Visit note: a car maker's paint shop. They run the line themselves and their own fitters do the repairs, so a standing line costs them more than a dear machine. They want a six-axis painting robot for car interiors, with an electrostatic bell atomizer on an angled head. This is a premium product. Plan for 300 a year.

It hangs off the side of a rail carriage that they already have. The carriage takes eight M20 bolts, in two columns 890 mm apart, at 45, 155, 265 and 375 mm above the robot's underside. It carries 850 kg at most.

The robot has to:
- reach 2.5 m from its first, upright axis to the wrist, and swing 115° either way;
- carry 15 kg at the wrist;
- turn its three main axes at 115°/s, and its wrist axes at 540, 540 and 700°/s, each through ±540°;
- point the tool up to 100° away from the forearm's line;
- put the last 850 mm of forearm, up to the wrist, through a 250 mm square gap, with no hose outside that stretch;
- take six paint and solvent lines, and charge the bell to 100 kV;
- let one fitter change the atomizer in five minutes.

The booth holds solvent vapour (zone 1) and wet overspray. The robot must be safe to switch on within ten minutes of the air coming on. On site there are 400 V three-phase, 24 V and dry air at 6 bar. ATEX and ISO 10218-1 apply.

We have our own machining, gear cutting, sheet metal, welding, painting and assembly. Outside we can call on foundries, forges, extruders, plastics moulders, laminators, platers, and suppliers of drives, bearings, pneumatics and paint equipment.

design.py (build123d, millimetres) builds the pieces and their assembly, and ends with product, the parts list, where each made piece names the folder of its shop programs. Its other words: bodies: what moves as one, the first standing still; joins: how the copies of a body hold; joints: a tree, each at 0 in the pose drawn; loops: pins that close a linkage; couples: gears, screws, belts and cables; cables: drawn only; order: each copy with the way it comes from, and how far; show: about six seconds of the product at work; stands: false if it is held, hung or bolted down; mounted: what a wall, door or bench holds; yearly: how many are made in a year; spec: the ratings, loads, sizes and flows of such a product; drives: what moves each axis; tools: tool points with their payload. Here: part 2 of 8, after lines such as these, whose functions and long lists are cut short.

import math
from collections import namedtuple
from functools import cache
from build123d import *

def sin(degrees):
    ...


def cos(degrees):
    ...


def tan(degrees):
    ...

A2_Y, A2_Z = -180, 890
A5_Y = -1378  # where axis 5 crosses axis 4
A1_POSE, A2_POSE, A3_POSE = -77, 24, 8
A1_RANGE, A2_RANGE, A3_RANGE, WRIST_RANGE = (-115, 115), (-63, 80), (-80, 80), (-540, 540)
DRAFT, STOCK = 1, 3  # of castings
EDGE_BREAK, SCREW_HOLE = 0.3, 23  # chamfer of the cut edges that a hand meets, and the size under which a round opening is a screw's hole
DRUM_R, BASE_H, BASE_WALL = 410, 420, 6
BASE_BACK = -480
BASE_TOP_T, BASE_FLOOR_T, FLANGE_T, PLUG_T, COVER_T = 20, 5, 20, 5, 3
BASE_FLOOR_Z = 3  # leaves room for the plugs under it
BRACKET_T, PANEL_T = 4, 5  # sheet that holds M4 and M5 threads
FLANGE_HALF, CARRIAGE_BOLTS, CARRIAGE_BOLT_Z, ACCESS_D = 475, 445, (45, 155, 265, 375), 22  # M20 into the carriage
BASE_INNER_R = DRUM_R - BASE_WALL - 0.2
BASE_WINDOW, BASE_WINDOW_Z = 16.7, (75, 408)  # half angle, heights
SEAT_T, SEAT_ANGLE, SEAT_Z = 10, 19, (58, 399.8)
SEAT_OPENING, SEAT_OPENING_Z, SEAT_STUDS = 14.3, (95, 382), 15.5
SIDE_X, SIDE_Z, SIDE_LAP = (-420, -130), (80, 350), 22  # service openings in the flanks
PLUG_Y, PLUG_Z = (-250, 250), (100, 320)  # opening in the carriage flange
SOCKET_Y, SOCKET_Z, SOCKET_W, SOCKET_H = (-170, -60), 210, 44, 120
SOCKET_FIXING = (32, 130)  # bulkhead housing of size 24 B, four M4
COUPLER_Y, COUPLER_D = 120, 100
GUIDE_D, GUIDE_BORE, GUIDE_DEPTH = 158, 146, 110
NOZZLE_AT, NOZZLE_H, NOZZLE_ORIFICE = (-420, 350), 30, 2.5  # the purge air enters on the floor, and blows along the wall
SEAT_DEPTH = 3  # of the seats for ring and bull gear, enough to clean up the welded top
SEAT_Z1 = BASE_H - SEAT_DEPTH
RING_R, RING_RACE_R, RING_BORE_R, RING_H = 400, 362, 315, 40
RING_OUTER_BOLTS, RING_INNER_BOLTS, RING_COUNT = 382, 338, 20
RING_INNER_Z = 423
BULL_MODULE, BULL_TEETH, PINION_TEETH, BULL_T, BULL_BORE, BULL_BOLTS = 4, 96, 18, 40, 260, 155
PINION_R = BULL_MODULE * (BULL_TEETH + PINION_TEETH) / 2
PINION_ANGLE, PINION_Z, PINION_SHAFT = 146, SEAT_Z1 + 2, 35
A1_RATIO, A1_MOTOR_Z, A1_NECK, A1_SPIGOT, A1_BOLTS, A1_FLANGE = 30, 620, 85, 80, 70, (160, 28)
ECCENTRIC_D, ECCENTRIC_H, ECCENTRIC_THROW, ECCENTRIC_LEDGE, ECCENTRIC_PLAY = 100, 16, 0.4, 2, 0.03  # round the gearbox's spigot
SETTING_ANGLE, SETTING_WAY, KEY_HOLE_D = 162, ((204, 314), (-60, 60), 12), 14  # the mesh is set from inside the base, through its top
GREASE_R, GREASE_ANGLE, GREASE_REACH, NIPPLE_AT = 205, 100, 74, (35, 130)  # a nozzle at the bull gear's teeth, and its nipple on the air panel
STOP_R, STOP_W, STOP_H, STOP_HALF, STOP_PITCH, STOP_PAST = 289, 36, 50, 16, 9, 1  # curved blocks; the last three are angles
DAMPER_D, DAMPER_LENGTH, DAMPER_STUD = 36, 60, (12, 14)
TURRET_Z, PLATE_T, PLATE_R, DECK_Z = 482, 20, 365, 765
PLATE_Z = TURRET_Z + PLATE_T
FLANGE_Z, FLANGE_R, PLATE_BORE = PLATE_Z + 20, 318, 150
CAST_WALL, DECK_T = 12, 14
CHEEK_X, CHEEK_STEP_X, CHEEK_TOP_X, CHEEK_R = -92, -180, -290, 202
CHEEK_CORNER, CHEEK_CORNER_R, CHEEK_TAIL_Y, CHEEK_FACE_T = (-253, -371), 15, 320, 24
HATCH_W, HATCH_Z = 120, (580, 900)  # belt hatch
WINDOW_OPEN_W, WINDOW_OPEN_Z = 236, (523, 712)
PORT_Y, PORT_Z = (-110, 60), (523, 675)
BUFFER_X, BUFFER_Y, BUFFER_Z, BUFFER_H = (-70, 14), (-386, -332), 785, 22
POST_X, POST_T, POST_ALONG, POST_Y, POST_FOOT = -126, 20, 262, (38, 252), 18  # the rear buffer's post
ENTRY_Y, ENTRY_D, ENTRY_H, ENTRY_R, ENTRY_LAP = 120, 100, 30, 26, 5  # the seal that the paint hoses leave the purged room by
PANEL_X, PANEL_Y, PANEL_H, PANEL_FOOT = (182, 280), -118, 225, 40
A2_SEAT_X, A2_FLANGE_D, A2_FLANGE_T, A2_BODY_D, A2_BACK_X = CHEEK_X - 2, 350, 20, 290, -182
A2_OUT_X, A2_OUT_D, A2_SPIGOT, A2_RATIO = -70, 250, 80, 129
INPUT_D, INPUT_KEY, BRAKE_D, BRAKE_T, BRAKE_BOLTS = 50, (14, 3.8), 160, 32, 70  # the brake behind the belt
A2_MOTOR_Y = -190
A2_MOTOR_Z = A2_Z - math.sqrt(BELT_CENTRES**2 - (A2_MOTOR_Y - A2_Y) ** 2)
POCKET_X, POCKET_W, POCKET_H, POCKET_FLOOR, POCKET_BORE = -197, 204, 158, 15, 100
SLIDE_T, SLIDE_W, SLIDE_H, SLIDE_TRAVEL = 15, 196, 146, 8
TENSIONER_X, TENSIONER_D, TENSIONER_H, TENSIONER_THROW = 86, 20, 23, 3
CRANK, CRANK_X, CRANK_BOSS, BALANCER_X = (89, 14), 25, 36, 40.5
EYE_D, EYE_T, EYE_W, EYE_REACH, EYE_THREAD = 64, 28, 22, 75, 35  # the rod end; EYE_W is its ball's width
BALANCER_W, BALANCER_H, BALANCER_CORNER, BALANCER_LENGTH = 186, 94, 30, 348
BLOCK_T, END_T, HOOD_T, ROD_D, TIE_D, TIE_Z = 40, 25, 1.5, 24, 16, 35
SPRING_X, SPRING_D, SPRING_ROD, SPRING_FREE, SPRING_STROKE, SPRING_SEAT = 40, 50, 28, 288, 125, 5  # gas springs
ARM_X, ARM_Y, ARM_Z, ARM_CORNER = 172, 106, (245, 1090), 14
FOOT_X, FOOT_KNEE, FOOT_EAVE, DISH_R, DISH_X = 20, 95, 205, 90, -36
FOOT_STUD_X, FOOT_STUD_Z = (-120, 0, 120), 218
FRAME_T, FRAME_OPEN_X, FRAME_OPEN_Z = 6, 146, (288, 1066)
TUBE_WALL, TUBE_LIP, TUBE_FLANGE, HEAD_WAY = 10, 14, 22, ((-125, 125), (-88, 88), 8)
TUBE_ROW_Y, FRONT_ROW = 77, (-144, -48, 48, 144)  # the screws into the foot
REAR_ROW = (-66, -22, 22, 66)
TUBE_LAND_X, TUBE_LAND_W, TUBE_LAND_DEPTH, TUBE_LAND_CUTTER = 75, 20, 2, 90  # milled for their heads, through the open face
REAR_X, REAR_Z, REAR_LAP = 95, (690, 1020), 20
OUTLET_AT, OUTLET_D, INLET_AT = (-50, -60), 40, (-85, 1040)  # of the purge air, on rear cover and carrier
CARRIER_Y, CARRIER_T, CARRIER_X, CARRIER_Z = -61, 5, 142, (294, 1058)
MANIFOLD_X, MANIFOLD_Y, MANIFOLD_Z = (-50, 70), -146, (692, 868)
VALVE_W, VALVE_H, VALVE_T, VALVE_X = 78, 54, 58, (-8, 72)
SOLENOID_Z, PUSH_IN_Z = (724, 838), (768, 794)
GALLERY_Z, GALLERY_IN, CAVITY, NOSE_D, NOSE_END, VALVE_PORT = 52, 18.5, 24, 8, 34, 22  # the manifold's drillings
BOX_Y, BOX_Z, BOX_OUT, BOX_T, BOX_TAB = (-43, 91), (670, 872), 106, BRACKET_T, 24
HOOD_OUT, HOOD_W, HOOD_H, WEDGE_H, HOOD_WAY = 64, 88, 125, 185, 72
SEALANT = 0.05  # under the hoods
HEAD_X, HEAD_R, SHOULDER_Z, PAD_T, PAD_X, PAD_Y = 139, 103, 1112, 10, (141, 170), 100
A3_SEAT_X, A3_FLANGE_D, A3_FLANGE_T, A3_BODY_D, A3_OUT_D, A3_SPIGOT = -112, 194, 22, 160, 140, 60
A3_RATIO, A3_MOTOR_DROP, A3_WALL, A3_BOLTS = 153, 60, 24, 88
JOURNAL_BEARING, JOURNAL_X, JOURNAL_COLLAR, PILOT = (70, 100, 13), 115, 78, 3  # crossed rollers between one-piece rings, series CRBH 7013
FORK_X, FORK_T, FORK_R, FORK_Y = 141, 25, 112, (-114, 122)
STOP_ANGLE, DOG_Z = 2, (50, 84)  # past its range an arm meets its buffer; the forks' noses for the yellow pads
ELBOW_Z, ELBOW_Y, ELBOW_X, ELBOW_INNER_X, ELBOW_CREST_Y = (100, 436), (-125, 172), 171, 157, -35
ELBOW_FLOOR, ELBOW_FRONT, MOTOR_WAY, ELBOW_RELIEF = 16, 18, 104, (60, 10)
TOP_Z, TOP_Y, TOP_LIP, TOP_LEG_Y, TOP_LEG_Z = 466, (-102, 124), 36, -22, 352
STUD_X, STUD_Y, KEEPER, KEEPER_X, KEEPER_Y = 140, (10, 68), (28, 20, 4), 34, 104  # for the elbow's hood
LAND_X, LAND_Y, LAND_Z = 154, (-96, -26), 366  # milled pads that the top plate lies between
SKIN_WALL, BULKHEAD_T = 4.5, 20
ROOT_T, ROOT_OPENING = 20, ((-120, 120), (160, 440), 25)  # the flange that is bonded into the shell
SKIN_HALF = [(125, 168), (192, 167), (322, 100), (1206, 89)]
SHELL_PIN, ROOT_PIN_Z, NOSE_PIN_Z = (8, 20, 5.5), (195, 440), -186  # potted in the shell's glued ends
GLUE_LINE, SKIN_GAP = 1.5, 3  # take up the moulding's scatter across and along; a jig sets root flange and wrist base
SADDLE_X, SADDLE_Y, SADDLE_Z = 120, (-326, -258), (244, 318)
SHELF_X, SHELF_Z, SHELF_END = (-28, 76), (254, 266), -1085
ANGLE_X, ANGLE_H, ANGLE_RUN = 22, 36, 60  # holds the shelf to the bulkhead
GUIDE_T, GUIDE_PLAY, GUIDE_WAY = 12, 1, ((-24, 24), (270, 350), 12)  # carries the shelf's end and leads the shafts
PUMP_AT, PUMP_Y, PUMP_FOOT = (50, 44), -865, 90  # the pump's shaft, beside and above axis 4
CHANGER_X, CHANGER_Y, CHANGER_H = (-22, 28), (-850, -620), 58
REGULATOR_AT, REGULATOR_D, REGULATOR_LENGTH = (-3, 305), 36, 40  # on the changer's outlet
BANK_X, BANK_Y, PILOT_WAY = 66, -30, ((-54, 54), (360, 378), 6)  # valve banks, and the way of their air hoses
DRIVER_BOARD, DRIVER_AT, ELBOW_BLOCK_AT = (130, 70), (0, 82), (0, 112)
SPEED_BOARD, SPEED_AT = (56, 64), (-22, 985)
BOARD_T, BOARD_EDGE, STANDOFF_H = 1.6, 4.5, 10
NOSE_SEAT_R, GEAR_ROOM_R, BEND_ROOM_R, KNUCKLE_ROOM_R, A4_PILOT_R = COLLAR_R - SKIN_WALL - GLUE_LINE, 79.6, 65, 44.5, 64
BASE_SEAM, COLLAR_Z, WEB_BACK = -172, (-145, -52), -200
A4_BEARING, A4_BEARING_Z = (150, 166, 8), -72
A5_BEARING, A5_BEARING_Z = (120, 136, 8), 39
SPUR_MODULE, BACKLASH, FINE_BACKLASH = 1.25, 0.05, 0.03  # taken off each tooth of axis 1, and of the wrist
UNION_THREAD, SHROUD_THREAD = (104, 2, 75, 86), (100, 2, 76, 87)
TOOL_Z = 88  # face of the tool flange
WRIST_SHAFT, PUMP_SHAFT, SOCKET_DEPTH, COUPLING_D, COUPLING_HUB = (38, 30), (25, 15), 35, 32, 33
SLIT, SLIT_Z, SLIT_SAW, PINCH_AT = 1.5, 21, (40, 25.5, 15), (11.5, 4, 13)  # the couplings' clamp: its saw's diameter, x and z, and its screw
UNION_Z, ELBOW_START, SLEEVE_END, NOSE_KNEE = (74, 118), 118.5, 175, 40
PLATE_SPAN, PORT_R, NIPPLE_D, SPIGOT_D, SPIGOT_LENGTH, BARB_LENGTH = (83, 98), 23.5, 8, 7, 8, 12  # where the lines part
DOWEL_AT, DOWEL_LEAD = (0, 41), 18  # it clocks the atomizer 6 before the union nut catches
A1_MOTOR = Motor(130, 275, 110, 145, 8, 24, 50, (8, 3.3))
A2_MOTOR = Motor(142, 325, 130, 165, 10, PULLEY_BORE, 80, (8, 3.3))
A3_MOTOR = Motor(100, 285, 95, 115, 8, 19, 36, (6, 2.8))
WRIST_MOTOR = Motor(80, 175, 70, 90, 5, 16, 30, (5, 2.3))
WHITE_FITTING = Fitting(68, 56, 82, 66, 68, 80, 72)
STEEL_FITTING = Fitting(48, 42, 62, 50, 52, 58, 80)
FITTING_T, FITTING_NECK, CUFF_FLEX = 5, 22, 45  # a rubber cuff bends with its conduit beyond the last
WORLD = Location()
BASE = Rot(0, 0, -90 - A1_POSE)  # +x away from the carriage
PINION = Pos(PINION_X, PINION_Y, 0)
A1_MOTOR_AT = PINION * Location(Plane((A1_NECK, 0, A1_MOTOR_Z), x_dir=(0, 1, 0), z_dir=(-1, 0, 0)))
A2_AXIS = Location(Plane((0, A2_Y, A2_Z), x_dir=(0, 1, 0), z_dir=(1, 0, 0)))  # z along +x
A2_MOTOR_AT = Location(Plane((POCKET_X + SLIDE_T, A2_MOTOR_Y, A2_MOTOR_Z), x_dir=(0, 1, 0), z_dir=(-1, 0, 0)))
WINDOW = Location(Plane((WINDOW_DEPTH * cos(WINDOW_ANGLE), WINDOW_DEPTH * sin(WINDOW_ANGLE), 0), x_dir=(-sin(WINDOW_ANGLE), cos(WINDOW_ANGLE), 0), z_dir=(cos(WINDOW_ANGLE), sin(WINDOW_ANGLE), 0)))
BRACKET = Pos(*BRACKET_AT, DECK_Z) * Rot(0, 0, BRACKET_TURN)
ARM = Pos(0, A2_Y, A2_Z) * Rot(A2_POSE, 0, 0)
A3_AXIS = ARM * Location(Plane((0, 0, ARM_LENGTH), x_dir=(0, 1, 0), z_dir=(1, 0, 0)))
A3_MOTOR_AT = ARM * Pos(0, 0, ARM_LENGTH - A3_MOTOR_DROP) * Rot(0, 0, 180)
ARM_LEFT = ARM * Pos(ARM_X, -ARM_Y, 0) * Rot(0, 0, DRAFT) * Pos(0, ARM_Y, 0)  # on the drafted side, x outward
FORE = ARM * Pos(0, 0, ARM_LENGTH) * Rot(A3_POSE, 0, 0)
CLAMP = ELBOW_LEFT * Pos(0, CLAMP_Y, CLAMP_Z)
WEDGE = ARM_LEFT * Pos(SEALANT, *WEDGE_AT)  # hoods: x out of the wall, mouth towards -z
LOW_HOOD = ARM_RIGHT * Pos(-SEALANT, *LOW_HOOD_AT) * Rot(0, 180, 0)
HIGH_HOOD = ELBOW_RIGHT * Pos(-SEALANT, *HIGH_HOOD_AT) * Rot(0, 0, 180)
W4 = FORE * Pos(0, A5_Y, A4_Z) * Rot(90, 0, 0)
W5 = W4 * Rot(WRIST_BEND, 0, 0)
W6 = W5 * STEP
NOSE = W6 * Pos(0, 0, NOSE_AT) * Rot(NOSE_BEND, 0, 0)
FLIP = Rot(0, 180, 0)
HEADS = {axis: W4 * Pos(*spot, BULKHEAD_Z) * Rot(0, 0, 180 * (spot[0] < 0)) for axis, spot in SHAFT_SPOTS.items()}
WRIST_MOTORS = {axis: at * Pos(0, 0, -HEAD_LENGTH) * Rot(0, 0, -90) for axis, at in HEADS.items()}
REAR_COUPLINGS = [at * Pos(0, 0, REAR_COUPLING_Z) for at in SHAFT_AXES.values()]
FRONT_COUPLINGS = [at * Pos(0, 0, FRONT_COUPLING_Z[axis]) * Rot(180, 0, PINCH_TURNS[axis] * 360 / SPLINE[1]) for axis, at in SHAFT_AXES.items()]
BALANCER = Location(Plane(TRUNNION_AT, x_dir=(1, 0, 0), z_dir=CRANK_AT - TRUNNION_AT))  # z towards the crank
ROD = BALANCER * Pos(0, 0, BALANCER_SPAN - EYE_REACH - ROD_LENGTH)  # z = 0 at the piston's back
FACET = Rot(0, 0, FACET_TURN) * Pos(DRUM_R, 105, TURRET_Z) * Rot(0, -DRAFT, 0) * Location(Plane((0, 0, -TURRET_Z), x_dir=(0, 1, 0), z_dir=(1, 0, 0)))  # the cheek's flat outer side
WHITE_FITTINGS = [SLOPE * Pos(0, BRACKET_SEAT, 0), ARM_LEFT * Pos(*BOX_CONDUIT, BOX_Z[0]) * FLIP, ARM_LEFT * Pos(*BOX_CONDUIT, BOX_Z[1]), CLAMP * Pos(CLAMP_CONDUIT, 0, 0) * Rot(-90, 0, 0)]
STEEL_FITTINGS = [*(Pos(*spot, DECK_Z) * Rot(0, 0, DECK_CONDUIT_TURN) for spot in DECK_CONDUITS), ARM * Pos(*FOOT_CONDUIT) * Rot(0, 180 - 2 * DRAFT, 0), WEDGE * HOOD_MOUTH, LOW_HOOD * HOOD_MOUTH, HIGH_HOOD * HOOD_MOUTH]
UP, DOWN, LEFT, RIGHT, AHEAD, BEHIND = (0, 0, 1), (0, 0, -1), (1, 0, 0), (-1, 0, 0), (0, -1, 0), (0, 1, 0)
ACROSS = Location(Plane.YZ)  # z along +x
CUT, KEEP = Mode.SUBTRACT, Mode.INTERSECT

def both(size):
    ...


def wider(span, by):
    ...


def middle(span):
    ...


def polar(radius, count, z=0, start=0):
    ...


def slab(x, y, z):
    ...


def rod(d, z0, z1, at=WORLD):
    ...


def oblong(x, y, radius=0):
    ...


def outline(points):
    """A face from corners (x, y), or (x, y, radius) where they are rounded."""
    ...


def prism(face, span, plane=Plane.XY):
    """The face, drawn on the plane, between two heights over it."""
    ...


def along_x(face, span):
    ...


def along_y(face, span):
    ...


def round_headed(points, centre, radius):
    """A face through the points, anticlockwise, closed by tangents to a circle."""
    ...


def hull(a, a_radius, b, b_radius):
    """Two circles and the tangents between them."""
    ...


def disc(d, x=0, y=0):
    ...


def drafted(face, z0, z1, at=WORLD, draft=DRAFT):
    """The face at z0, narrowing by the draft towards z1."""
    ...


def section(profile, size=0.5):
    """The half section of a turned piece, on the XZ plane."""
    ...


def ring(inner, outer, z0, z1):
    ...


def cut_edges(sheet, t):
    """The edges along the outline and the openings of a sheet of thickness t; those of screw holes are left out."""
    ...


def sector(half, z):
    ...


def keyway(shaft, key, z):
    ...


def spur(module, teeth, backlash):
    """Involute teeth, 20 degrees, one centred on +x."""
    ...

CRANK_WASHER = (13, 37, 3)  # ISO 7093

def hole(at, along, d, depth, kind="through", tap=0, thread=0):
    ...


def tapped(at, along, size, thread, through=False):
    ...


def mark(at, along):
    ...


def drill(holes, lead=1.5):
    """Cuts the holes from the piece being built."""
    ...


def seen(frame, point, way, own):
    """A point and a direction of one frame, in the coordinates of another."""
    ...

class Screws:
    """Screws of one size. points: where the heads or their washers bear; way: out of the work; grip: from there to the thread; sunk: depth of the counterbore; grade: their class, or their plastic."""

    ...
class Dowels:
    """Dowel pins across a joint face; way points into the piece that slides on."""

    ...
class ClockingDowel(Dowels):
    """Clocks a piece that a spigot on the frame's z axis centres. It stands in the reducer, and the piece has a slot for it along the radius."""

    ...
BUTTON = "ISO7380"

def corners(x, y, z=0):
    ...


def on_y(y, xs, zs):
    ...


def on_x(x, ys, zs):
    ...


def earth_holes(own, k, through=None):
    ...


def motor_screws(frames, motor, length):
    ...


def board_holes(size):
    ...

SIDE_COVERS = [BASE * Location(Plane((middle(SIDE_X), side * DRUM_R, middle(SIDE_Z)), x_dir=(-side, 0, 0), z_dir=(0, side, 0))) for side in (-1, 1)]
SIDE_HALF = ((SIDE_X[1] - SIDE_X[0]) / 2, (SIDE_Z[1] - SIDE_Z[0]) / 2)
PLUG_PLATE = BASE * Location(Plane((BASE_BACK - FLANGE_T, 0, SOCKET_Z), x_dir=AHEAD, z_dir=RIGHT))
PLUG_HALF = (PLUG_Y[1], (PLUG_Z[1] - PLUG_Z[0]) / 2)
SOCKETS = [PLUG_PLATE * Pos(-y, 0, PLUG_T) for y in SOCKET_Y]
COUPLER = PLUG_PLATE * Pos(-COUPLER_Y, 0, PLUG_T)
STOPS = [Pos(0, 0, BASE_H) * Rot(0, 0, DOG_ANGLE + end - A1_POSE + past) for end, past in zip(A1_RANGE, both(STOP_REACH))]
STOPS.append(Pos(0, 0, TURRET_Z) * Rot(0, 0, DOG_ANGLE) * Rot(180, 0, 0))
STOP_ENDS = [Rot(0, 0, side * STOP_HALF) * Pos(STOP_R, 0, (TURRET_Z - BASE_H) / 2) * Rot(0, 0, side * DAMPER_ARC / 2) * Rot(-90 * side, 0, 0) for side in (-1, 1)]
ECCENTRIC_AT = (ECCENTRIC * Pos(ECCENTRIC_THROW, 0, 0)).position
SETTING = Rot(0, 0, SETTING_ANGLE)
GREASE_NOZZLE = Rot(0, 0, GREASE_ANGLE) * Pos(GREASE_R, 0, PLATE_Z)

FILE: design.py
PURGE_NOZZLE = BASE * Pos(*NOZZLE_AT, BASE_FLOOR_Z + BASE_FLOOR_T)
HOSE_ENTRY = BRACKET * Pos(0, ENTRY_Y, 0)
CRANK_PIN = ARM * Pos(0, *CRANK) * ACROSS
FRONT_BUFFER = Pos(middle(BUFFER_X), middle(BUFFER_Y), BUFFER_Z)
REAR_BUFFER = Pos(POST_X, A2_Y, A2_Z) * Rot(A2_RANGE[0] - STOP_ANGLE, 0, 0) * Location(Plane((0, ARM_Y + BUFFER_H, POST_ALONG), x_dir=UP, z_dir=AHEAD))
BUFFER_HALF = tuple((b - a) / 2 for a, b in (BUFFER_X, BUFFER_Y))
SLIDE = A2_MOTOR_AT * FLIP * Pos(0, 0, -SLIDE_T)
TENSIONER = SLIDE * Pos(TENSIONER_X, 0, 0)
PANEL = Pos(middle(PANEL_X), PANEL_Y, PLATE_Z)
DISTRIBUTOR = PANEL * Location(Plane((-12, 0, 62), x_dir=LEFT, z_dir=AHEAD))
GREASE_NIPPLE = PANEL * Location(Plane((NIPPLE_AT[0], 0, NIPPLE_AT[1]), x_dir=LEFT, z_dir=AHEAD))
REAR_COVER = ARM * Location(Plane((0, ARM_Y, middle(REAR_Z)), x_dir=RIGHT, z_dir=BEHIND))
REAR_HALF = (REAR_X, (REAR_Z[1] - REAR_Z[0]) / 2)
CARRIER = ARM * Location(Plane((0, CARRIER_Y - CARRIER_T, 0), x_dir=LEFT, z_dir=AHEAD))  # y up the arm, z out of the carrier's face
MANIFOLD_T = CARRIER_Y - CARRIER_T - MANIFOLD_Y
VALVES = [CARRIER * Pos(x, z, 0) * Rot(0, 0, turn) for z, turn in ((MANIFOLD_Z[1] + VALVE_H / 2 + 1, 0), (MANIFOLD_Z[0] - VALVE_H / 2 - 1, 180)) for x in VALVE_X]
SOLENOIDS = [CARRIER * Location(Plane((x, z, GALLERY_Z), x_dir=(0, 1, 0), z_dir=(side, 0, 0))) for x, side in zip(MANIFOLD_X, (-1, 1)) for z in SOLENOID_Z]
PUSH_INS = [CARRIER * Location(Plane((x, z, GALLERY_Z), x_dir=(0, 1, 0), z_dir=(side, 0, 0))) for x, side in zip(MANIFOLD_X, (-1, 1)) for z in PUSH_IN_Z]
INLETS = [CARRIER * Pos(middle(MANIFOLD_X), z, 0) * FLIP for z in SOLENOID_Z]
PLUGS = [CARRIER * Location(Plane((x, z, GALLERY_Z), x_dir=LEFT, z_dir=way)) for x in wider(MANIFOLD_X, -GALLERY_IN) for z, way in zip(MANIFOLD_Z, (AHEAD, BEHIND))]
HOSE_BLOCK = CARRIER * Pos(-95, 335, 0)
SWITCH = CARRIER * Pos(-120, 965, 0)
PURGE_INLET, PURGE_OUTLET = CARRIER * Pos(*INLET_AT, 0), REAR_COVER * Pos(*OUTLET_AT, COVER_T)
CASCADE = CARRIER * Pos(-95, 620, -CARRIER_T) * FLIP
SPEED_BOARD_AT = CARRIER * Pos(*SPEED_AT, STANDOFF_H)
DRIVER_BOARD_AT = FORE * Pos(*DRIVER_AT, TOP_Z - PANEL_T - STANDOFF_H) * FLIP
BANKS = [FORE * Pos(x, BANK_Y, TOP_Z - PANEL_T) * FLIP for x in both(BANK_X)]
ELBOW_BLOCK = FORE * Pos(*ELBOW_BLOCK_AT, ELBOW_Z[0] + ELBOW_FLOOR)
LUG_H, LUG_REACH, CLIP_REACH, CLIP_BORE, CLIP_FOOT = 3, 20, 48, 8, 12
EARTHS = [PLUG_PLATE * Pos(0, -40, 0) * FLIP, Pos(40, 215, PLATE_Z) * Rot(0, 0, -110), CARRIER * Pos(92, 1034, 0) * Rot(0, 0, 90), FORE * Pos(-126, 100, TOP_Z - PANEL_T) * Rot(180, 0, 0)]
CLIPS = [at * Pos(0, CLIP_REACH, 0) for at in EARTHS]  # take the pull off the lugs
PUMP, PUMP_LENGTH = W4 * Pos(*PUMP_AT, A5_Y - PUMP_Y), 70
REGULATOR = FORE * Location(Plane((REGULATOR_AT[0], CHANGER_Y[0], REGULATOR_AT[1]), x_dir=LEFT, z_dir=AHEAD))
EARTHS += [FORE * Location(Plane((middle(CHANGER_X), CHANGER_Y[1], 296), x_dir=RIGHT, z_dir=BEHIND)), PUMP * Pos(0, 4, PUMP_LENGTH), W4 * Pos(42, 30, WEB_BACK) * FLIP]
FOOT_FRONT = [ARM * Pos(x, abs(x - A2_OUT_X + STOCK) * tan(DRAFT) - ARM_Y, FOOT_STUD_Z) * Rot(0, 0, math.copysign(DRAFT, x - A2_OUT_X)) for x in FOOT_STUD_X]
JOURNAL = FORE * ACROSS
FORK_TOP = ELBOW_Z[0]
SADDLE_DEPTH = SADDLE_X - SHELF_X[1]
STANDOFFS = [board * Pos(x, y, -STANDOFF_H) for board, size in ((SPEED_BOARD_AT, SPEED_BOARD), (DRIVER_BOARD_AT, DRIVER_BOARD)) for x, y, _ in board_holes(size)]

SEAT_SCREWS = Screws([BASE * Rot(0, 0, a) for a in both(SEAT_STUDS)], LEFT, on_x(DRUM_R - BASE_WALL + COVER_T, (0,), (*SEAT_OPENING_Z, middle(SEAT_OPENING_Z))), 5, 12, COVER_T, head=BUTTON)
SIDE_SCREWS = Screws(SIDE_COVERS, UP, corners((-SIDE_HALF[0] - 11, 0, SIDE_HALF[0] + 11), both(SIDE_HALF[1] + 11), COVER_T), 5, 10, COVER_T, head=BUTTON)
PLUG_PLATE_SCREWS = Screws(PLUG_PLATE, UP, corners((-PLUG_HALF[0] - 11, 0, PLUG_HALF[0] + 11), both(PLUG_HALF[1] + 11), PLUG_T), 5, 12, PLUG_T, head=BUTTON)
SOCKET_SCREWS = Screws(SOCKETS, UP, corners(*(both(pitch / 2) for pitch in SOCKET_FIXING), 5), 4, 10, 5)
COUPLER_SCREWS = Screws(COUPLER, UP, polar(COUPLER_D / 2 + 10, 3, 5, 90), 5, 10, 5)
GUIDE_SCREWS = Screws(BASE, UP, polar(GUIDE_D / 2 + 10, 3, BASE_H + 6), 5, 16, 6)
BULL_SCREWS = Screws(BASE, UP, polar(BULL_BOLTS, 10, SEAT_Z1 + BULL_T), 12, 55, BULL_T)
BULL_DOWELS = Dowels(BASE, UP, polar(BULL_BOLTS, 2, SEAT_Z1, 90), 10, 24, 14)
STOP_SCREWS = Screws(STOPS, UP, [(STOP_R * cos(a), STOP_R * sin(a), STOP_H - 13) for a in (-STOP_PITCH, 0, STOP_PITCH)], 12, 55, STOP_H - 13, 13, grade="10.9")  # bear the dampers' 63 kN in shear
RING_SCREWS = Screws(BASE, UP, polar(RING_OUTER_BOLTS, RING_COUNT, SEAT_Z1 + RING_H, 9), 10, 55, RING_H)
TURRET_SCREWS = Screws(WORLD, DOWN, polar(RING_INNER_BOLTS, RING_COUNT, RING_INNER_Z + 11, 9), 10, 90, PLATE_Z - RING_INNER_Z - 11, 11)
PLATE_DOWELS = Dowels(WORLD, DOWN, [polar(RING_INNER_BOLTS, 20, TURRET_Z)[k] for k in (0, 9)], 10, 24, 12)
CHEEK_SCREWS = Screws(WORLD, DOWN, [*corners((CHEEK_X - CHEEK_FACE_T / 2,), (-55, 15, 245), TURRET_Z + 11), *(polar(RING_INNER_BOLTS, 20, TURRET_Z + 11)[k] for k in (8, 12))], 10, 25, PLATE_T - 11, 11)
CHEEK_DOWELS = Dowels(WORLD, UP, corners((CHEEK_X - CHEEK_FACE_T / 2,), (-20, 280), PLATE_Z), 10, 24, 10)
SHELL_SCREWS = Screws(WORLD, DOWN, [polar(RING_INNER_BOLTS, 20, TURRET_Z + 11)[k] for k in (1, 5, 15)], 10, 25, PLATE_T - 11, 11)
A1_GEARBOX_SCREWS = Screws(PINION, DOWN, polar(A1_BOLTS, 8, TURRET_Z + 11, PINION_ANGLE + 22.5), 10, 25, PLATE_T - 11, 11, grade="10.9")  # drawn to 30 kN
A1_GEARBOX_DOWEL = Dowels(PINION, DOWN, polar(A1_BOLTS, 1, PLATE_Z, PINION_ANGLE), 10, 32, PLATE_T)  # reamed through the plate's hole once the mesh is set
A1_MOTOR_SCREWS = motor_screws(A1_MOTOR_AT, A1_MOTOR, 25)
A2_CASE_SCREWS = Screws(A2_AXIS, UP, polar(161, 16, A2_SEAT_X + A2_FLANGE_T - 13, 11.25), 12, 30, A2_FLANGE_T - 13, 13)
A2_MOTOR_SCREWS = motor_screws(A2_MOTOR_AT, A2_MOTOR, 25)
SLIDE_SCREWS = Screws(SLIDE, UP, corners(both(84), both(42), SLIDE_T), 10, 30, SLIDE_T)
TENSIONER_SCREW = Screws(TENSIONER, UP, [(TENSIONER_THROW, 0, TENSIONER_H)], 8, 35, TENSIONER_H)
BRAKE_SCREWS = Screws(A2_AXIS, DOWN, polar(BRAKE_BOLTS, 6, A2_BACK_X - BRAKE_T + 7), 6, 35, BRAKE_T - 7, 7)
HATCH_SCREWS = Screws(FACET, UP, corners(both(HATCH_W / 2 + 11), (HATCH_Z[0] - 11, middle(HATCH_Z), HATCH_Z[1] + 11), COVER_T), 5, 12, COVER_T, head=BUTTON)
WINDOW_SCREWS = Screws(WINDOW, UP, corners((-WINDOW_OPEN_W / 2 - 8, 0, WINDOW_OPEN_W / 2 + 8), (WINDOW_OPEN_Z[0] - 13, WINDOW_OPEN_Z[1] + 8), COVER_T), 4, 10, COVER_T, head=BUTTON)
PORT_SCREWS = Screws([Rot(0, 0, math.degrees(math.asin(y / DRUM_R))) * Pos(DRUM_R, 0, TURRET_Z) * Rot(0, -DRAFT, 0) for y in wider(PORT_Y, 12)], LEFT, on_x(COVER_T, (0,), [z - TURRET_Z for z in wider(PORT_Z, -17)]), 5, 10, COVER_T, head=BUTTON)
BUFFER_SCREWS = Screws([FRONT_BUFFER, REAR_BUFFER], UP, corners(both(BUFFER_HALF[0] - 20), (0,), 5), 6, 16, 5, BUFFER_H - 5)
POST_SCREWS = Screws(WORLD, UP, corners((POST_X,), wider(POST_Y, -14), DECK_Z + POST_FOOT), 10, 30, POST_FOOT)
BRACKET_SCREWS = Screws(BRACKET, UP, corners((-54, 0, 54), (-14,), COVER_T + BRACKET_T), 6, 16, COVER_T + BRACKET_T, head=BUTTON)
HOSE_PLATE_SCREWS = Screws(BRACKET, UP, [(-55, 235, COVER_T), (95, 235, COVER_T), (110, 100, COVER_T)], 6, 12, COVER_T, head=BUTTON)
PANEL_SCREWS = Screws(PANEL, UP, corners(both(30), (24,), PANEL_T), 6, 16, PANEL_T, head=BUTTON)
DISTRIBUTOR_SCREWS = Screws(DISTRIBUTOR, UP, corners(both(26), (0,), 24), 5, 30, 24)
FOOT_SCREWS = Screws(ARM * ACROSS, UP, polar(70, 12, DISH_X - 2, 54)[:10], 16, 60, DISH_X - 2 - A2_OUT_X, 6, seat=32, washer=True, grade="10.9")  # drawn to 100 kN
FOOT_DOWEL = ClockingDowel(ARM * ACROSS, UP, 90, 189, A2_OUT_X, 16, 50, 16)
CRANK_SCREW = Screws(CRANK_PIN, UP, [(0, 0, BALANCER_X + EYE_W / 2 + CRANK_WASHER[2])], 12, 25, CRANK_WASHER[2] + 0.2)  # clamps the ball against the pin's shoulder
FOOT_STUDS = Screws(FOOT_FRONT, AHEAD, [(0, 0, 0)], 5, 10, 0, head=BUTTON)  # for the lower edge of the hood over the valves
SPRING_SCREWS = Screws(BALANCER, UP, corners(both(SPRING_X), (0,), BALANCER_LENGTH), 8, 30, END_T - SPRING_SEAT, grade="10.9")
PISTON_SCREWS = Screws(ROD, DOWN, corners(both(SPRING_X), (0,), 9), 8, 25, END_T - SPRING_SEAT - 9, 9)
TIE_SCREWS = Screws(BALANCER, UP, corners((0,), both(TIE_Z), BALANCER_LENGTH), 10, 45, END_T)
ANCHOR_SCREWS = Screws(BALANCER, DOWN, corners((0,), both(TIE_Z), 11 - BLOCK_T / 2), 10, 50, BLOCK_T - 11, 11)
HOOD_SCREWS = Screws(BALANCER, BEHIND, on_y(BALANCER_H / 2 + HOOD_T, both(40), (0, BALANCER_LENGTH - END_T / 2)), 5, 10, HOOD_T, head=BUTTON)
TUBE_LAND_Z = ARM_Z[0] + TUBE_FLANGE - TUBE_LAND_DEPTH
TUBE_SCREWS = Screws(ARM, UP, corners(FRONT_ROW, (-TUBE_ROW_Y,), TUBE_LAND_Z) + corners(REAR_ROW, (TUBE_ROW_Y,), TUBE_LAND_Z), 12, 40, TUBE_LAND_Z - ARM_Z[0], grade="10.9")
TUBE_DOWELS = Dowels(ARM, UP, [(side * 96, side * TUBE_ROW_Y, ARM_Z[0]) for side in (-1, 1)], 10, 24, 10)
HEAD_SCREWS = Screws(ARM, UP, corners(both(156), (-58, 0, 58), SHOULDER_Z - 13), 12, 30, SHOULDER_Z - 13 - ARM_Z[1], 1)
HEAD_DOWELS = Dowels(ARM, UP, [(-156, -29, ARM_Z[1]), (156, 29, ARM_Z[1])], 10, 24, 10)
PAD_SCREWS = Screws(ARM, UP, corners(both(156), both(84), SHOULDER_Z + 4), 6, 16, 4, PAD_T - 4, head=BUTTON)
FRAME_SCREWS = Screws(ARM, AHEAD, on_y(-ARM_Y - FRAME_T, both(163), (257, 462, 667, 873, 1078)) + on_y(-ARM_Y - FRAME_T, (0,), (257, 1078)), 5, 16, FRAME_T, head=BUTTON)
REAR_SCREWS = Screws(REAR_COVER, UP, corners(both(REAR_X + 10), (-REAR_HALF[1] - 10, 0, REAR_HALF[1] + 10), COVER_T), 5, 12, COVER_T, head=BUTTON)
BACK_SCREWS = Screws(ARM, BEHIND, on_y(ARM_Y, both(REAR_X + 10), (330,)), 5, 10, 0, head=BUTTON)  # close the holes that hold the tube's lower end on the mill
CARRIER_SCREWS = Screws(CARRIER, UP, corners((-128, -108, 108, 128), (305,)) + corners(both(120), (1042,)), 6, 16, CARRIER_T)
MANIFOLD_SCREWS = Screws(CARRIER, DOWN, corners(wider(MANIFOLD_X, -25), wider(MANIFOLD_Z, -15), -CARRIER_T), 6, 16, CARRIER_T)
VALVE_SCREWS = Screws(VALVES, UP, [(-31, -19, VALVE_T - 8), (31, 19, VALVE_T - 8)], 4, 55, VALVE_T - 8, 8)
ELBOW_BLOCK_SCREWS = Screws(ELBOW_BLOCK, UP, corners(both(26), (0,), 24), 5, 30, 24)
EARTH_SCREWS = Screws(EARTHS, UP, [(0, 0, LUG_H)], 5, 8, LUG_H)
CLIP_SCREWS = Screws(CLIPS, UP, [(CLIP_FOOT, 0, LUG_H)], 5, 8, LUG_H)
HOSE_BLOCK_SCREWS = Screws(HOSE_BLOCK, UP, corners(both(26), (0,), 24), 5, 30, 24)
SWITCH_SCREWS = Screws(SWITCH, UP, corners((0,), both(26), 24), 5, 30, 24)
CASCADE_SCREWS = Screws(CASCADE, UP, corners(both(13), both(205), 7), 4, 12, 7)
BOX_SCREWS = Screws(ARM_LEFT, LEFT, on_x(BOX_T, wider(BOX_Y, -16), wider(BOX_Z, 15)), 6, 12, BOX_T, head=BUTTON)
HOODS = [WEDGE, LOW_HOOD, HIGH_HOOD]
CONDUIT_HOOD_SCREWS = Screws(HOODS, LEFT, on_x(8, both(HOOD_W / 2 - 7), (42,)), 5, 16, 8 + SEALANT, HOOD_OUT - 8)
WHITE_SCREWS = Screws(WHITE_FITTINGS, UP, corners(both(WHITE_FITTING.pitch / 2), both(WHITE_FITTING.pitch / 2), FITTING_T), 4, 10, FITTING_T)
STEEL_SCREWS = Screws(STEEL_FITTINGS, UP, [(k * STEEL_FITTING.pitch / 2, k * STEEL_FITTING.pitch / 2, FITTING_T) for k in (-1, 1)], 5, 16, FITTING_T)
A3_CASE_SCREWS = Screws(A3_AXIS, DOWN, polar(A3_BOLTS, 16, A3_SEAT_X - A3_FLANGE_T + 9, 11.25), 8, 30, A3_FLANGE_T - 9, 9, grade="10.9")  # drawn to 22 kN
A3_CASE_DOWEL = ClockingDowel(A3_AXIS, UP, A3_BOLTS, 270, A3_SEAT_X, 8, 20, 7)
A3_MOTOR_SCREWS = motor_screws(A3_MOTOR_AT, A3_MOTOR, 25)
FORK_HUB_SCREWS = Screws(JOURNAL, DOWN, polar(54, 10, 14.5 - FORK_X - FORK_T), 12, 35, FORK_T - 14.5, 14.5, seat=26, washer=True, grade="10.9")  # drawn to 55 kN
FORK_HUB_DOWEL = ClockingDowel(JOURNAL, DOWN, 40, 18, -FORK_X, 10, 30, 9)
JOURNAL_SCREWS = Screws(JOURNAL, DOWN, polar(23, 6, JOURNAL_X + 11, 90), 8, 30, FORK_X + PILOT - JOURNAL_X - 11, 11, grade="10.9")
FORK_SCREWS = Screws([FORE * Pos(side * (FORK_X + 7.5), 0, 0) for side in (-1, 1)], UP, corners((0,), range(-90, 111, 32), FORK_TOP + ELBOW_FLOOR - 1), 8, 35, ELBOW_FLOOR - 1, 1, seat=13.6)
ROOT_SCREWS = Screws(FORE, BEHIND, on_y(ELBOW_Y[0] + ELBOW_FRONT, both(138), (160, 230, 320, 400)), 10, 55, ELBOW_FRONT + BULKHEAD_T)
ROOT_DOWELS = Dowels(FORE, AHEAD, on_y(ELBOW_Y[0] - BULKHEAD_T, both(138), (360,)), 8, 20, 10)
BULKHEAD_SCREWS = Screws(FORE, BEHIND, on_y(ELBOW_Y[0] + ELBOW_FRONT, both(60), (138,)), 10, 35, ELBOW_FRONT)
BULKHEAD_DOWELS = Dowels(FORE, AHEAD, [(-138, ELBOW_Y[0], 275), (138, ELBOW_Y[0], 195)], 8, 20, 10)
TOP_SCREWS = Screws([FORE * Pos(0, -62, 0) * Rot(0, 0, turn) for turn in (0, 180)], LEFT, on_x(ELBOW_INNER_X + 7, both(28), (372,)), 5, 16, ELBOW_INNER_X + 7.1 - LAND_X, 3)
BANK_SCREWS = Screws(BANKS, DOWN, corners(both(38), both(48), -PANEL_T), 5, 12, PANEL_T, head=BUTTON)
STUD_SCREWS = Screws(FORE, DOWN, corners(both(STUD_X), STUD_Y, TOP_Z - PANEL_T), 5, 20, 0)
KEEPERS = [FORE * Pos(x, KEEPER_Y, TOP_Z) for x in both(KEEPER_X)]
KEEPER_SCREWS = Screws(KEEPERS, DOWN, corners(both(8), (0,), -PANEL_T), 4, 8, PANEL_T, head=BUTTON)
CLAMP_SCREWS = Screws(CLAMP, LEFT, on_x(BRACKET_T, (-22,), both(38)), 6, 12, BRACKET_T, head=BUTTON)
COMB_SCREWS = Screws(CLAMP, LEFT, on_x(BRACKET_T + 8, (-60,), both(42)), 6, 20, BRACKET_T + 8)
GEARHEAD_SCREWS = Screws(list(HEADS.values()), UP, polar(35, 4, BULKHEAD_T - 7, 45), 6, 25, BULKHEAD_T - 7, 7)
WRIST_MOTOR_SCREWS = motor_screws(list(WRIST_MOTORS.values()), WRIST_MOTOR, 20)

COUPLING_SCREWS = Screws(REAR_COUPLINGS + FRONT_COUPLINGS, BEHIND, [PINCH_AT], 5, 12, PINCH_AT[1] + SLIT / 2, COUPLING_D / 2 - PINCH_AT[1], grade="10.9")
SHELF_DOWELS = Dowels(FORE, AHEAD, on_y(ELBOW_Y[0] - BULKHEAD_T, (-4, 7), (middle(SHELF_Z),)), 6, 24, 14)
ROOT_PINS = Dowels([FORE * Pos(0, ELBOW_Y[0] - BULKHEAD_T - ROOT_T / 2, 0) * Rot(0, 0, turn) for turn in (0, 180)], LEFT, on_x(SKIN_HALF[1][1] - SKIN_WALL - GLUE_LINE, (0,), ROOT_PIN_Z), *SHELL_PIN)
NOSE_PINS = Dowels([W4 * Rot(0, 0, turn) for turn in range(0, 360, 90)], LEFT, [(NOSE_SEAT_R, 0, NOSE_PIN_Z)], *SHELL_PIN)
ANGLE_SCREWS = Screws(FORE, AHEAD, on_y(ELBOW_Y[0] - BULKHEAD_T - BRACKET_T, both(10), (SHELF_Z[1] + ANGLE_H - 12,)), 6, 16, BRACKET_T)
SHELF_SCREWS = Screws(FORE, UP, corners(both(10), (ELBOW_Y[0] - BULKHEAD_T - ANGLE_RUN + 12,), SHELF_Z[1] + BRACKET_T), 6, 16, BRACKET_T, washer=True)
SHAFT_GUIDE_SCREWS = Screws(FORE, AHEAD, on_y(SHELF_END - GUIDE_T, (-15, 25, 65), (middle(SHELF_Z),)), 5, 30, GUIDE_T)
CHANGER_SCREWS = Screws(FORE, UP, corners((middle(CHANGER_X),), wider(CHANGER_Y, 12), SHELF_Z[1] + 8), 6, 20, 8)
PUMP_FOOT_SCREWS = Screws(FORE, UP, corners(wider((PUMP_AT[0],) * 2, 16), (PUMP_Y - PUMP_FOOT + 9,), SHELF_Z[1] + COVER_T), 4, 12, COVER_T, head=BUTTON)
PUMP_SCREWS = Screws(PUMP, DOWN, corners(both(20), both(20), -COVER_T), 5, 12, COVER_T, head=BUTTON)
SADDLE_SCREWS = Screws(FORE, LEFT, on_x(SHELF_X[1] + 20, (-312, -284), (middle(SHELF_Z),)), 5, 30, 20, SADDLE_DEPTH - 20)
BOARD_SCREWS = Screws(STANDOFFS, UP, [(0, 0, STANDOFF_H + BOARD_T)], 3, 6, BOARD_T)
A4_GEAR_SCREWS = Screws(W4, DOWN, polar(69.5, 12, A4_BEARING_Z - 8, 15), 4, 16, 8, grade="10.9")
A5_RING_SCREWS = Screws(W5, DOWN, polar(51.6, 12, A5_BEARING_Z - 5, 15), 3, 12, 5)
A5_RING_DOWEL = Dowels(W5, DOWN, [(52.2, 0, A5_BEARING_Z + 0.1)], 5, 12, 4.5)
INSULATOR = "PPS-GF40"  # no metal reaches from the earthed flange towards the turbine
PORT_PLATE_SCREWS = Screws(W6, UP, polar(40.5, 3, PLATE_SPAN[1] - 5.5, 30), 5, 12, PLATE_SPAN[1] - 5.5 - TOOL_Z, 5.5, grade=INSULATOR)
ATOMIZER_SCREWS = Screws(W6, DOWN, polar(40.5, 4, PLATE_SPAN[1] + 6, 45), 5, 30, ELBOW_START - PLATE_SPAN[1] - 6, 6, grade=INSULATOR)
ATOMIZER_DOWEL = Dowels(W6, UP, [(*DOWEL_AT, TOOL_Z)], 6, 36, PLATE_SPAN[1] - TOOL_Z + DOWEL_LEAD)
HOLDER_SCREWS = Screws(NOSE, UP, polar(41.5, 4, NOSE_KNEE + 20, 45), 5, 30, 20, SHROUD_THREAD[3] + 1 - NOSE_KNEE - 20, grade=INSULATOR)


# ================================================================ base
def base_plan(radius):
    return round_headed([(BASE_BACK, radius), (BASE_BACK, -radius)], (0, 0), radius)


BASE_TOP_Z = BASE_H - BASE_TOP_T
BASE_SEATS = [(RING_RACE_R - 2, RING_R + 0.1), (BULL_BORE / 2 - 3, PINION_R + BULL_MODULE * (PINION_TEETH / 2 + 1) + 2)]
KEY_HOLE_R = min(math.hypot(at.X, at.Y) for at, _ in A1_GEARBOX_SCREWS.seats)  # the gearbox's inner screws pass over it, through top and bull gear
KEY_HOLE = hole(*polar(KEY_HOLE_R, 1, SEAT_Z1, SETTING_ANGLE), DOWN, KEY_HOLE_D, BASE_TOP_T - SEAT_DEPTH)
ACCESS_HOLES = [hole(at, DOWN, ACCESS_D, BASE_TOP_T) for at in polar(RING_INNER_BOLTS, RING_COUNT, BASE_H, 9 + 90 + A1_POSE)]  # a key reaches the turret's screws
BASE_TOP_HOLES = [
    *ACCESS_HOLES,
    *(h for screws in (RING_SCREWS, BULL_SCREWS) for h in screws.tapped(BASE, through=BASE_TOP_T - SEAT_DEPTH)),
    *STOP_SCREWS.tapped(BASE, [0, 1], BASE_TOP_T),
    *GUIDE_SCREWS.tapped(BASE),
    *BULL_DOWELS.pressed(BASE),
    KEY_HOLE,
    mark((-DRUM_R - 10, 0, BASE_H), DOWN),  # zero of axis 1
]


def base_top_blank():
    with BuildPart() as top:
        with BuildSketch(Plane.XY.offset(BASE_TOP_Z)):
            add(base_plan(BASE_INNER_R))
            Circle(GUIDE_D / 2 + 0.3, mode=CUT)
            add(SETTING * oblong(*SETTING_WAY), mode=CUT)
        extrude(amount=BASE_TOP_T)
    return top.part


def base_top_milled():
    with BuildPart() as top:
        add(base_top_blank())
        for inner, outer in BASE_SEATS:
            revolve(section(ring(inner, outer, SEAT_Z1, BASE_H), 0), Axis.Z, mode=CUT)
    return top.part


def make_base_top():
    with BuildPart() as top:
        add(base_top_milled())
        deck = top.faces().filter_by(Plane.XY).group_by(Axis.Z)[-1]
        chamfer(deck.sort_by(lambda face: face.outer_wire().length)[-1].outer_wire().edges(), EDGE_BREAK)
        drill(BASE_TOP_HOLES)
    return top.part


BASE_SHELL_HOLES = SIDE_SCREWS.tapped(BASE, through=BASE_WALL)


def base_shell_blank():
    with BuildPart() as shell:
        with BuildSketch():
            add(base_plan(DRUM_R))
            add(base_plan(DRUM_R - BASE_WALL), mode=CUT)
        extrude(amount=BASE_H)
        add(sector(BASE_WINDOW, BASE_WINDOW_Z), mode=CUT)
        add(along_y(oblong(SIDE_X, SIDE_Z, 20), both(DRUM_R + 1)), mode=CUT)
    return shell.part


def make_base_shell():
    with BuildPart() as shell:
        add(base_shell_blank())
        joints = (0, BASE_BACK)  # where the round meets the flanks, and the flanks the carriage flange
        chamfer([e for e in shell.edges() if e.length > 2 * BASE_WALL and round(e.center().X) not in joints], EDGE_BREAK)
        drill(BASE_SHELL_HOLES)
    return shell.part


BASE_FLOOR_HOLES = [tapped(*seen(PURGE_NOZZLE, (0, 0, 0), DOWN, BASE), 10, BASE_FLOOR_T, True)]


def make_base_floor():
    with BuildPart() as floor:
        with BuildSketch(Plane.XY.offset(BASE_FLOOR_Z)):
            add(base_plan(BASE_INNER_R))
            with PolarLocations(RING_INNER_BOLTS, RING_COUNT, 9 + 90 + A1_POSE):  # in line with those in the top
                Circle(ACCESS_D / 2, mode=CUT)
        extrude(amount=BASE_FLOOR_T)
        drill(BASE_FLOOR_HOLES)
    return floor.part


STOP_HOLES = [*STOP_SCREWS.clear(STOPS[0], [0]), *(tapped(*seen(end, (0, 0, 0), DOWN, WORLD), DAMPER_STUD[0], DAMPER_STUD[1] + 3) for end in STOP_ENDS)]


def stop_blank():
    with BuildPart() as block:
        revolve(Rot(0, 0, -STOP_HALF - 2) * section(ring(STOP_R - STOP_W / 2, STOP_R + STOP_W / 2, 0, STOP_H), 0), Axis.Z, 2 * STOP_HALF + 4)
        add([end * slab(both(STOP_H), both(STOP_H), (0, STOP_H)) for end in STOP_ENDS], mode=CUT)
    return block.part


def make_stop_block():
    with BuildPart() as block:
        add(stop_blank())
        drill(STOP_HOLES)
    return block.part


SEAT_R = DRUM_R - BASE_WALL
SEAT_HOLES = SEAT_SCREWS.tapped(BASE, through=SEAT_T)


def make_window_seat():
    with BuildPart() as seat:
        revolve(Rot(0, 0, -SEAT_ANGLE) * section(ring(SEAT_R - SEAT_T, SEAT_R, *SEAT_Z), 0), Axis.Z, 2 * SEAT_ANGLE)
        add(sector(SEAT_OPENING, SEAT_OPENING_Z), mode=CUT)
        chamfer(cut_edges(seat, SEAT_T), EDGE_BREAK)
        drill(SEAT_HOLES)
    return seat.part


def make_base_window_cover():
    """A rolled sheet that lies in the shell's window, on the seat."""
    half = BASE_WINDOW - 0.2
    with BuildPart() as cover:
        revolve(Rot(0, 0, -half) * section(ring(SEAT_R, SEAT_R + COVER_T, *wider(BASE_WINDOW_Z, -1)), 0), Axis.Z, 2 * half)
        drill(SEAT_SCREWS.clear(BASE))
    return cover.part


CARRIAGE_BOLT_HOLES = [hole(at, LEFT, 22, FLANGE_T) for at in on_x(BASE_BACK - FLANGE_T, both(CARRIAGE_BOLTS), CARRIAGE_BOLT_Z)]  # ISO 273 medium, for M20
CARRIAGE_HOLES = PLUG_PLATE_SCREWS.tapped(BASE) + CARRIAGE_BOLT_HOLES


def make_carriage_flange():
    with BuildPart() as flange:
        with BuildSketch(Plane.YZ.offset(BASE_BACK - FLANGE_T)):
            add(oblong(both(FLANGE_HALF), (0, BASE_H), 20))
            add(oblong(PLUG_Y, PLUG_Z, 20), mode=CUT)
        extrude(amount=FLANGE_T)
        drill(CARRIAGE_HOLES)
    return flange.part


def make_side_cover():
    with BuildPart() as cover:
        with BuildSketch():
            RectangleRounded(2 * (SIDE_HALF[0] + SIDE_LAP), 2 * (SIDE_HALF[1] + SIDE_LAP), 12)
        extrude(amount=COVER_T)
        drill(SIDE_SCREWS.clear(SIDE_COVERS[0], [0]))
    return cover.part


PLUG_PLATE_HOLES = SOCKET_SCREWS.tapped(PLUG_PLATE, through=PLUG_T) + COUPLER_SCREWS.tapped(PLUG_PLATE, through=PLUG_T) + earth_holes(PLUG_PLATE, 0, PLUG_T)


def make_plug_plate():
    with BuildPart() as plate:
        with BuildSketch():
            RectangleRounded(2 * (PLUG_HALF[0] + SIDE_LAP), 2 * (PLUG_HALF[1] + SIDE_LAP), 12)
            with Locations([(-y, 0) for y in SOCKET_Y]):
                RectangleRounded(SOCKET_W - 8, SOCKET_H - 8, 3, mode=CUT)
            with Locations((-COUPLER_Y, 0)):
                Circle(COUPLER_D / 2 - 5, mode=CUT)
        extrude(amount=PLUG_T)
        drill(PLUG_PLATE_HOLES + PLUG_PLATE_SCREWS.clear(PLUG_PLATE))
    return plate.part


GUIDE = [(GUIDE_BORE / 2, BASE_H - GUIDE_DEPTH, 2), (GUIDE_D / 2, BASE_H - GUIDE_DEPTH, 1), (GUIDE_D / 2, BASE_H), (GUIDE_D / 2 + 19, BASE_H), (GUIDE_D / 2 + 19, BASE_H + 6), (GUIDE_BORE / 2, BASE_H + 6, 3)]
GUIDE_HOLES = GUIDE_SCREWS.clear(BASE)


def make_media_guide():
    with BuildPart() as guide:
        revolve(section(GUIDE), Axis.Z)
        drill(GUIDE_HOLES)
    return guide.part


BULL_HOLES = [*BULL_SCREWS.clear(BASE), *BULL_DOWELS.slipped(BASE), hole(KEY_HOLE.at, UP, KEY_HOLE_D, BULL_T)]


def make_bull_gear():
    with BuildPart() as gear:
        with BuildSketch(Plane.XY.offset(SEAT_Z1)):
            add(spur(BULL_MODULE, BULL_TEETH, BACKLASH))
            Circle(BULL_BORE / 2, mode=CUT)
        extrude(amount=BULL_T)
        drill(BULL_HOLES)
    return gear.part


A1_KEY = (10, 3.3)  # DIN 6885
A1_PINION = [(PINION_SHAFT / 2, PINION_Z), *((BULL_MODULE * (PINION_TEETH / 2 + 1), z, 0) for z in (PINION_Z, PINION_Z + BULL_T)), (PINION_SHAFT / 2, PINION_Z + BULL_T)]


def make_axis_1_pinion():
    with BuildPart() as pinion:
        revolve(section(A1_PINION), Axis.Z)
        add(prism(disc(BULL_MODULE * (PINION_TEETH + 6)) - spur(BULL_MODULE, PINION_TEETH, BACKLASH), (PINION_Z, PINION_Z + BULL_T)), mode=CUT)
        add(keyway(PINION_SHAFT, A1_KEY, (PINION_Z, PINION_Z + BULL_T)), mode=CUT)
    return pinion.part


# ================================================================ turret
TURRET_PLATE_HOLES = [
    *TURRET_SCREWS.passing(WORLD, TURRET_SCREWS.grip - PLATE_T, PLATE_T),
    *(h for screws in (CHEEK_SCREWS, SHELL_SCREWS, A1_GEARBOX_SCREWS) for h in screws.clear()),
    *STOP_SCREWS.tapped(WORLD, [2], PLATE_T),
    *PANEL_SCREWS.tapped(),
    *earth_holes(WORLD, 1),
    *PLATE_DOWELS.pressed(),
    *CHEEK_DOWELS.pressed(),
    *A1_GEARBOX_DOWEL.passing(WORLD, PLATE_T, 0),
    tapped(GREASE_NOZZLE.position, DOWN, 10, PLATE_T, True),
]


def make_turret_plate():
    with BuildPart() as plate:
        with BuildSketch(Plane.XY.offset(TURRET_Z)):
            Circle(PLATE_R)
            Circle(PLATE_BORE / 2, mode=CUT)
            with Locations((ECCENTRIC_AT.X, ECCENTRIC_AT.Y)):
                Circle(ECCENTRIC_D / 2 - ECCENTRIC_LEDGE, mode=CUT)
        extrude(amount=PLATE_T)
        add(rod(ECCENTRIC_D, 0, ECCENTRIC_H, Pos(ECCENTRIC_AT)), mode=CUT)
        drill(TURRET_PLATE_HOLES)
    return plate.part


# With the turret on and the pinion over the base's setting way, a pin spanner turns it from below until the backlash is 0.03 at the
# bull gear's high spot. The gearbox's screws are then tightened through the same way, and its dowel is reamed in.
ECCENTRIC_RING = ring(A1_SPIGOT / 2 - 1, (ECCENTRIC_D - ECCENTRIC_PLAY) / 2, 0, ECCENTRIC_H - 0.1)
ECCENTRIC_HOLES = [hole(at, UP, 4, 6, "blind") for at in polar((A1_SPIGOT + ECCENTRIC_D) / 4, 6)]


def make_mesh_eccentric():
    with BuildPart() as sleeve:
        revolve(section(ECCENTRIC_RING), Axis.Z)
        add(rod(A1_SPIGOT, 0, ECCENTRIC_H, Pos(-ECCENTRIC_THROW, 0, 0)), mode=CUT)
        drill(ECCENTRIC_HOLES)
    return sleeve.part


CHEEK_TOP = A2_Z + CHEEK_R + 8
CHEEK_FRONT, CHEEK_SHOULDER = -400, 735  # y of the front at its foot; z where the outer side starts to lean


def cheek_plan(inset):
    corner = Vector(CHEEK_CORNER) * (1 - 1.3 * inset / math.hypot(*CHEEK_CORNER))
    return drafted(hull((0, 0), DRUM_R - inset, corner, CHEEK_CORNER_R), TURRET_Z, CHEEK_TOP)


def cheek_form(inset, face_x):
    """The cheek's skin, or its hollow, as far as face_x: a round head, with a sloping buttress beside the arm's swing."""
    deck, front, back = DECK_Z - inset, CHEEK_FRONT + inset, DRUM_R + 10
    head, buttress = (round_headed([(front, TURRET_Z), (back, TURRET_Z), (back, deck), (y - inset, deck)], (A2_Y, A2_Z), CHEEK_R - inset) for y in (A2_Y + CHEEK_R + 4, CHEEK_TAIL_Y))
    step = CHEEK_STEP_X - inset
    lean = [(-back + inset, TURRET_Z), (face_x, TURRET_Z), (face_x, CHEEK_TOP), (CHEEK_TOP_X + inset, CHEEK_TOP), (-DRUM_R - 2 + inset, CHEEK_SHOULDER), (-back + inset, CHEEK_SHOULDER - 24)]
    with BuildPart() as form:
        add(along_x(buttress, (-back, step)))
        add(along_y(outline([(-back, DECK_Z - 50), (step, DECK_Z - 50), (step - 8, CHEEK_TOP), (-back, CHEEK_TOP)]), both(back)), mode=KEEP)
        add(along_x(head, (-back, face_x)))
        add(along_y(outline(lean), both(back)), mode=KEEP)
        add(cheek_plan(inset), mode=KEEP)
    return form.part


A2_MARK_Z = 156  # zero of axis 2
POCKET_Y, POCKET_Z = wider((A2_MOTOR_Y,) * 2, POCKET_W / 2), wider((A2_MOTOR_Z,) * 2, POCKET_H / 2)
CHEEK_HOLES = [
    *(h for h in TURRET_SCREWS.tapped() if h.at.X < CHEEK_X),
    *CHEEK_SCREWS.tapped(),
    *CHEEK_DOWELS.slipped(),
    *A2_CASE_SCREWS.tapped(through=CHEEK_FACE_T - 2),
    *(h for screws in (SLIDE_SCREWS, TENSIONER_SCREW) for h in screws.tapped(through=POCKET_FLOOR)),
    mark((CHEEK_X, A2_Y + ARM_Y + 6, A2_Z + A2_MARK_Z), RIGHT),
    *HATCH_SCREWS.tapped(through=CAST_WALL + 4),
    *POST_SCREWS.tapped(through=CAST_WALL),
]
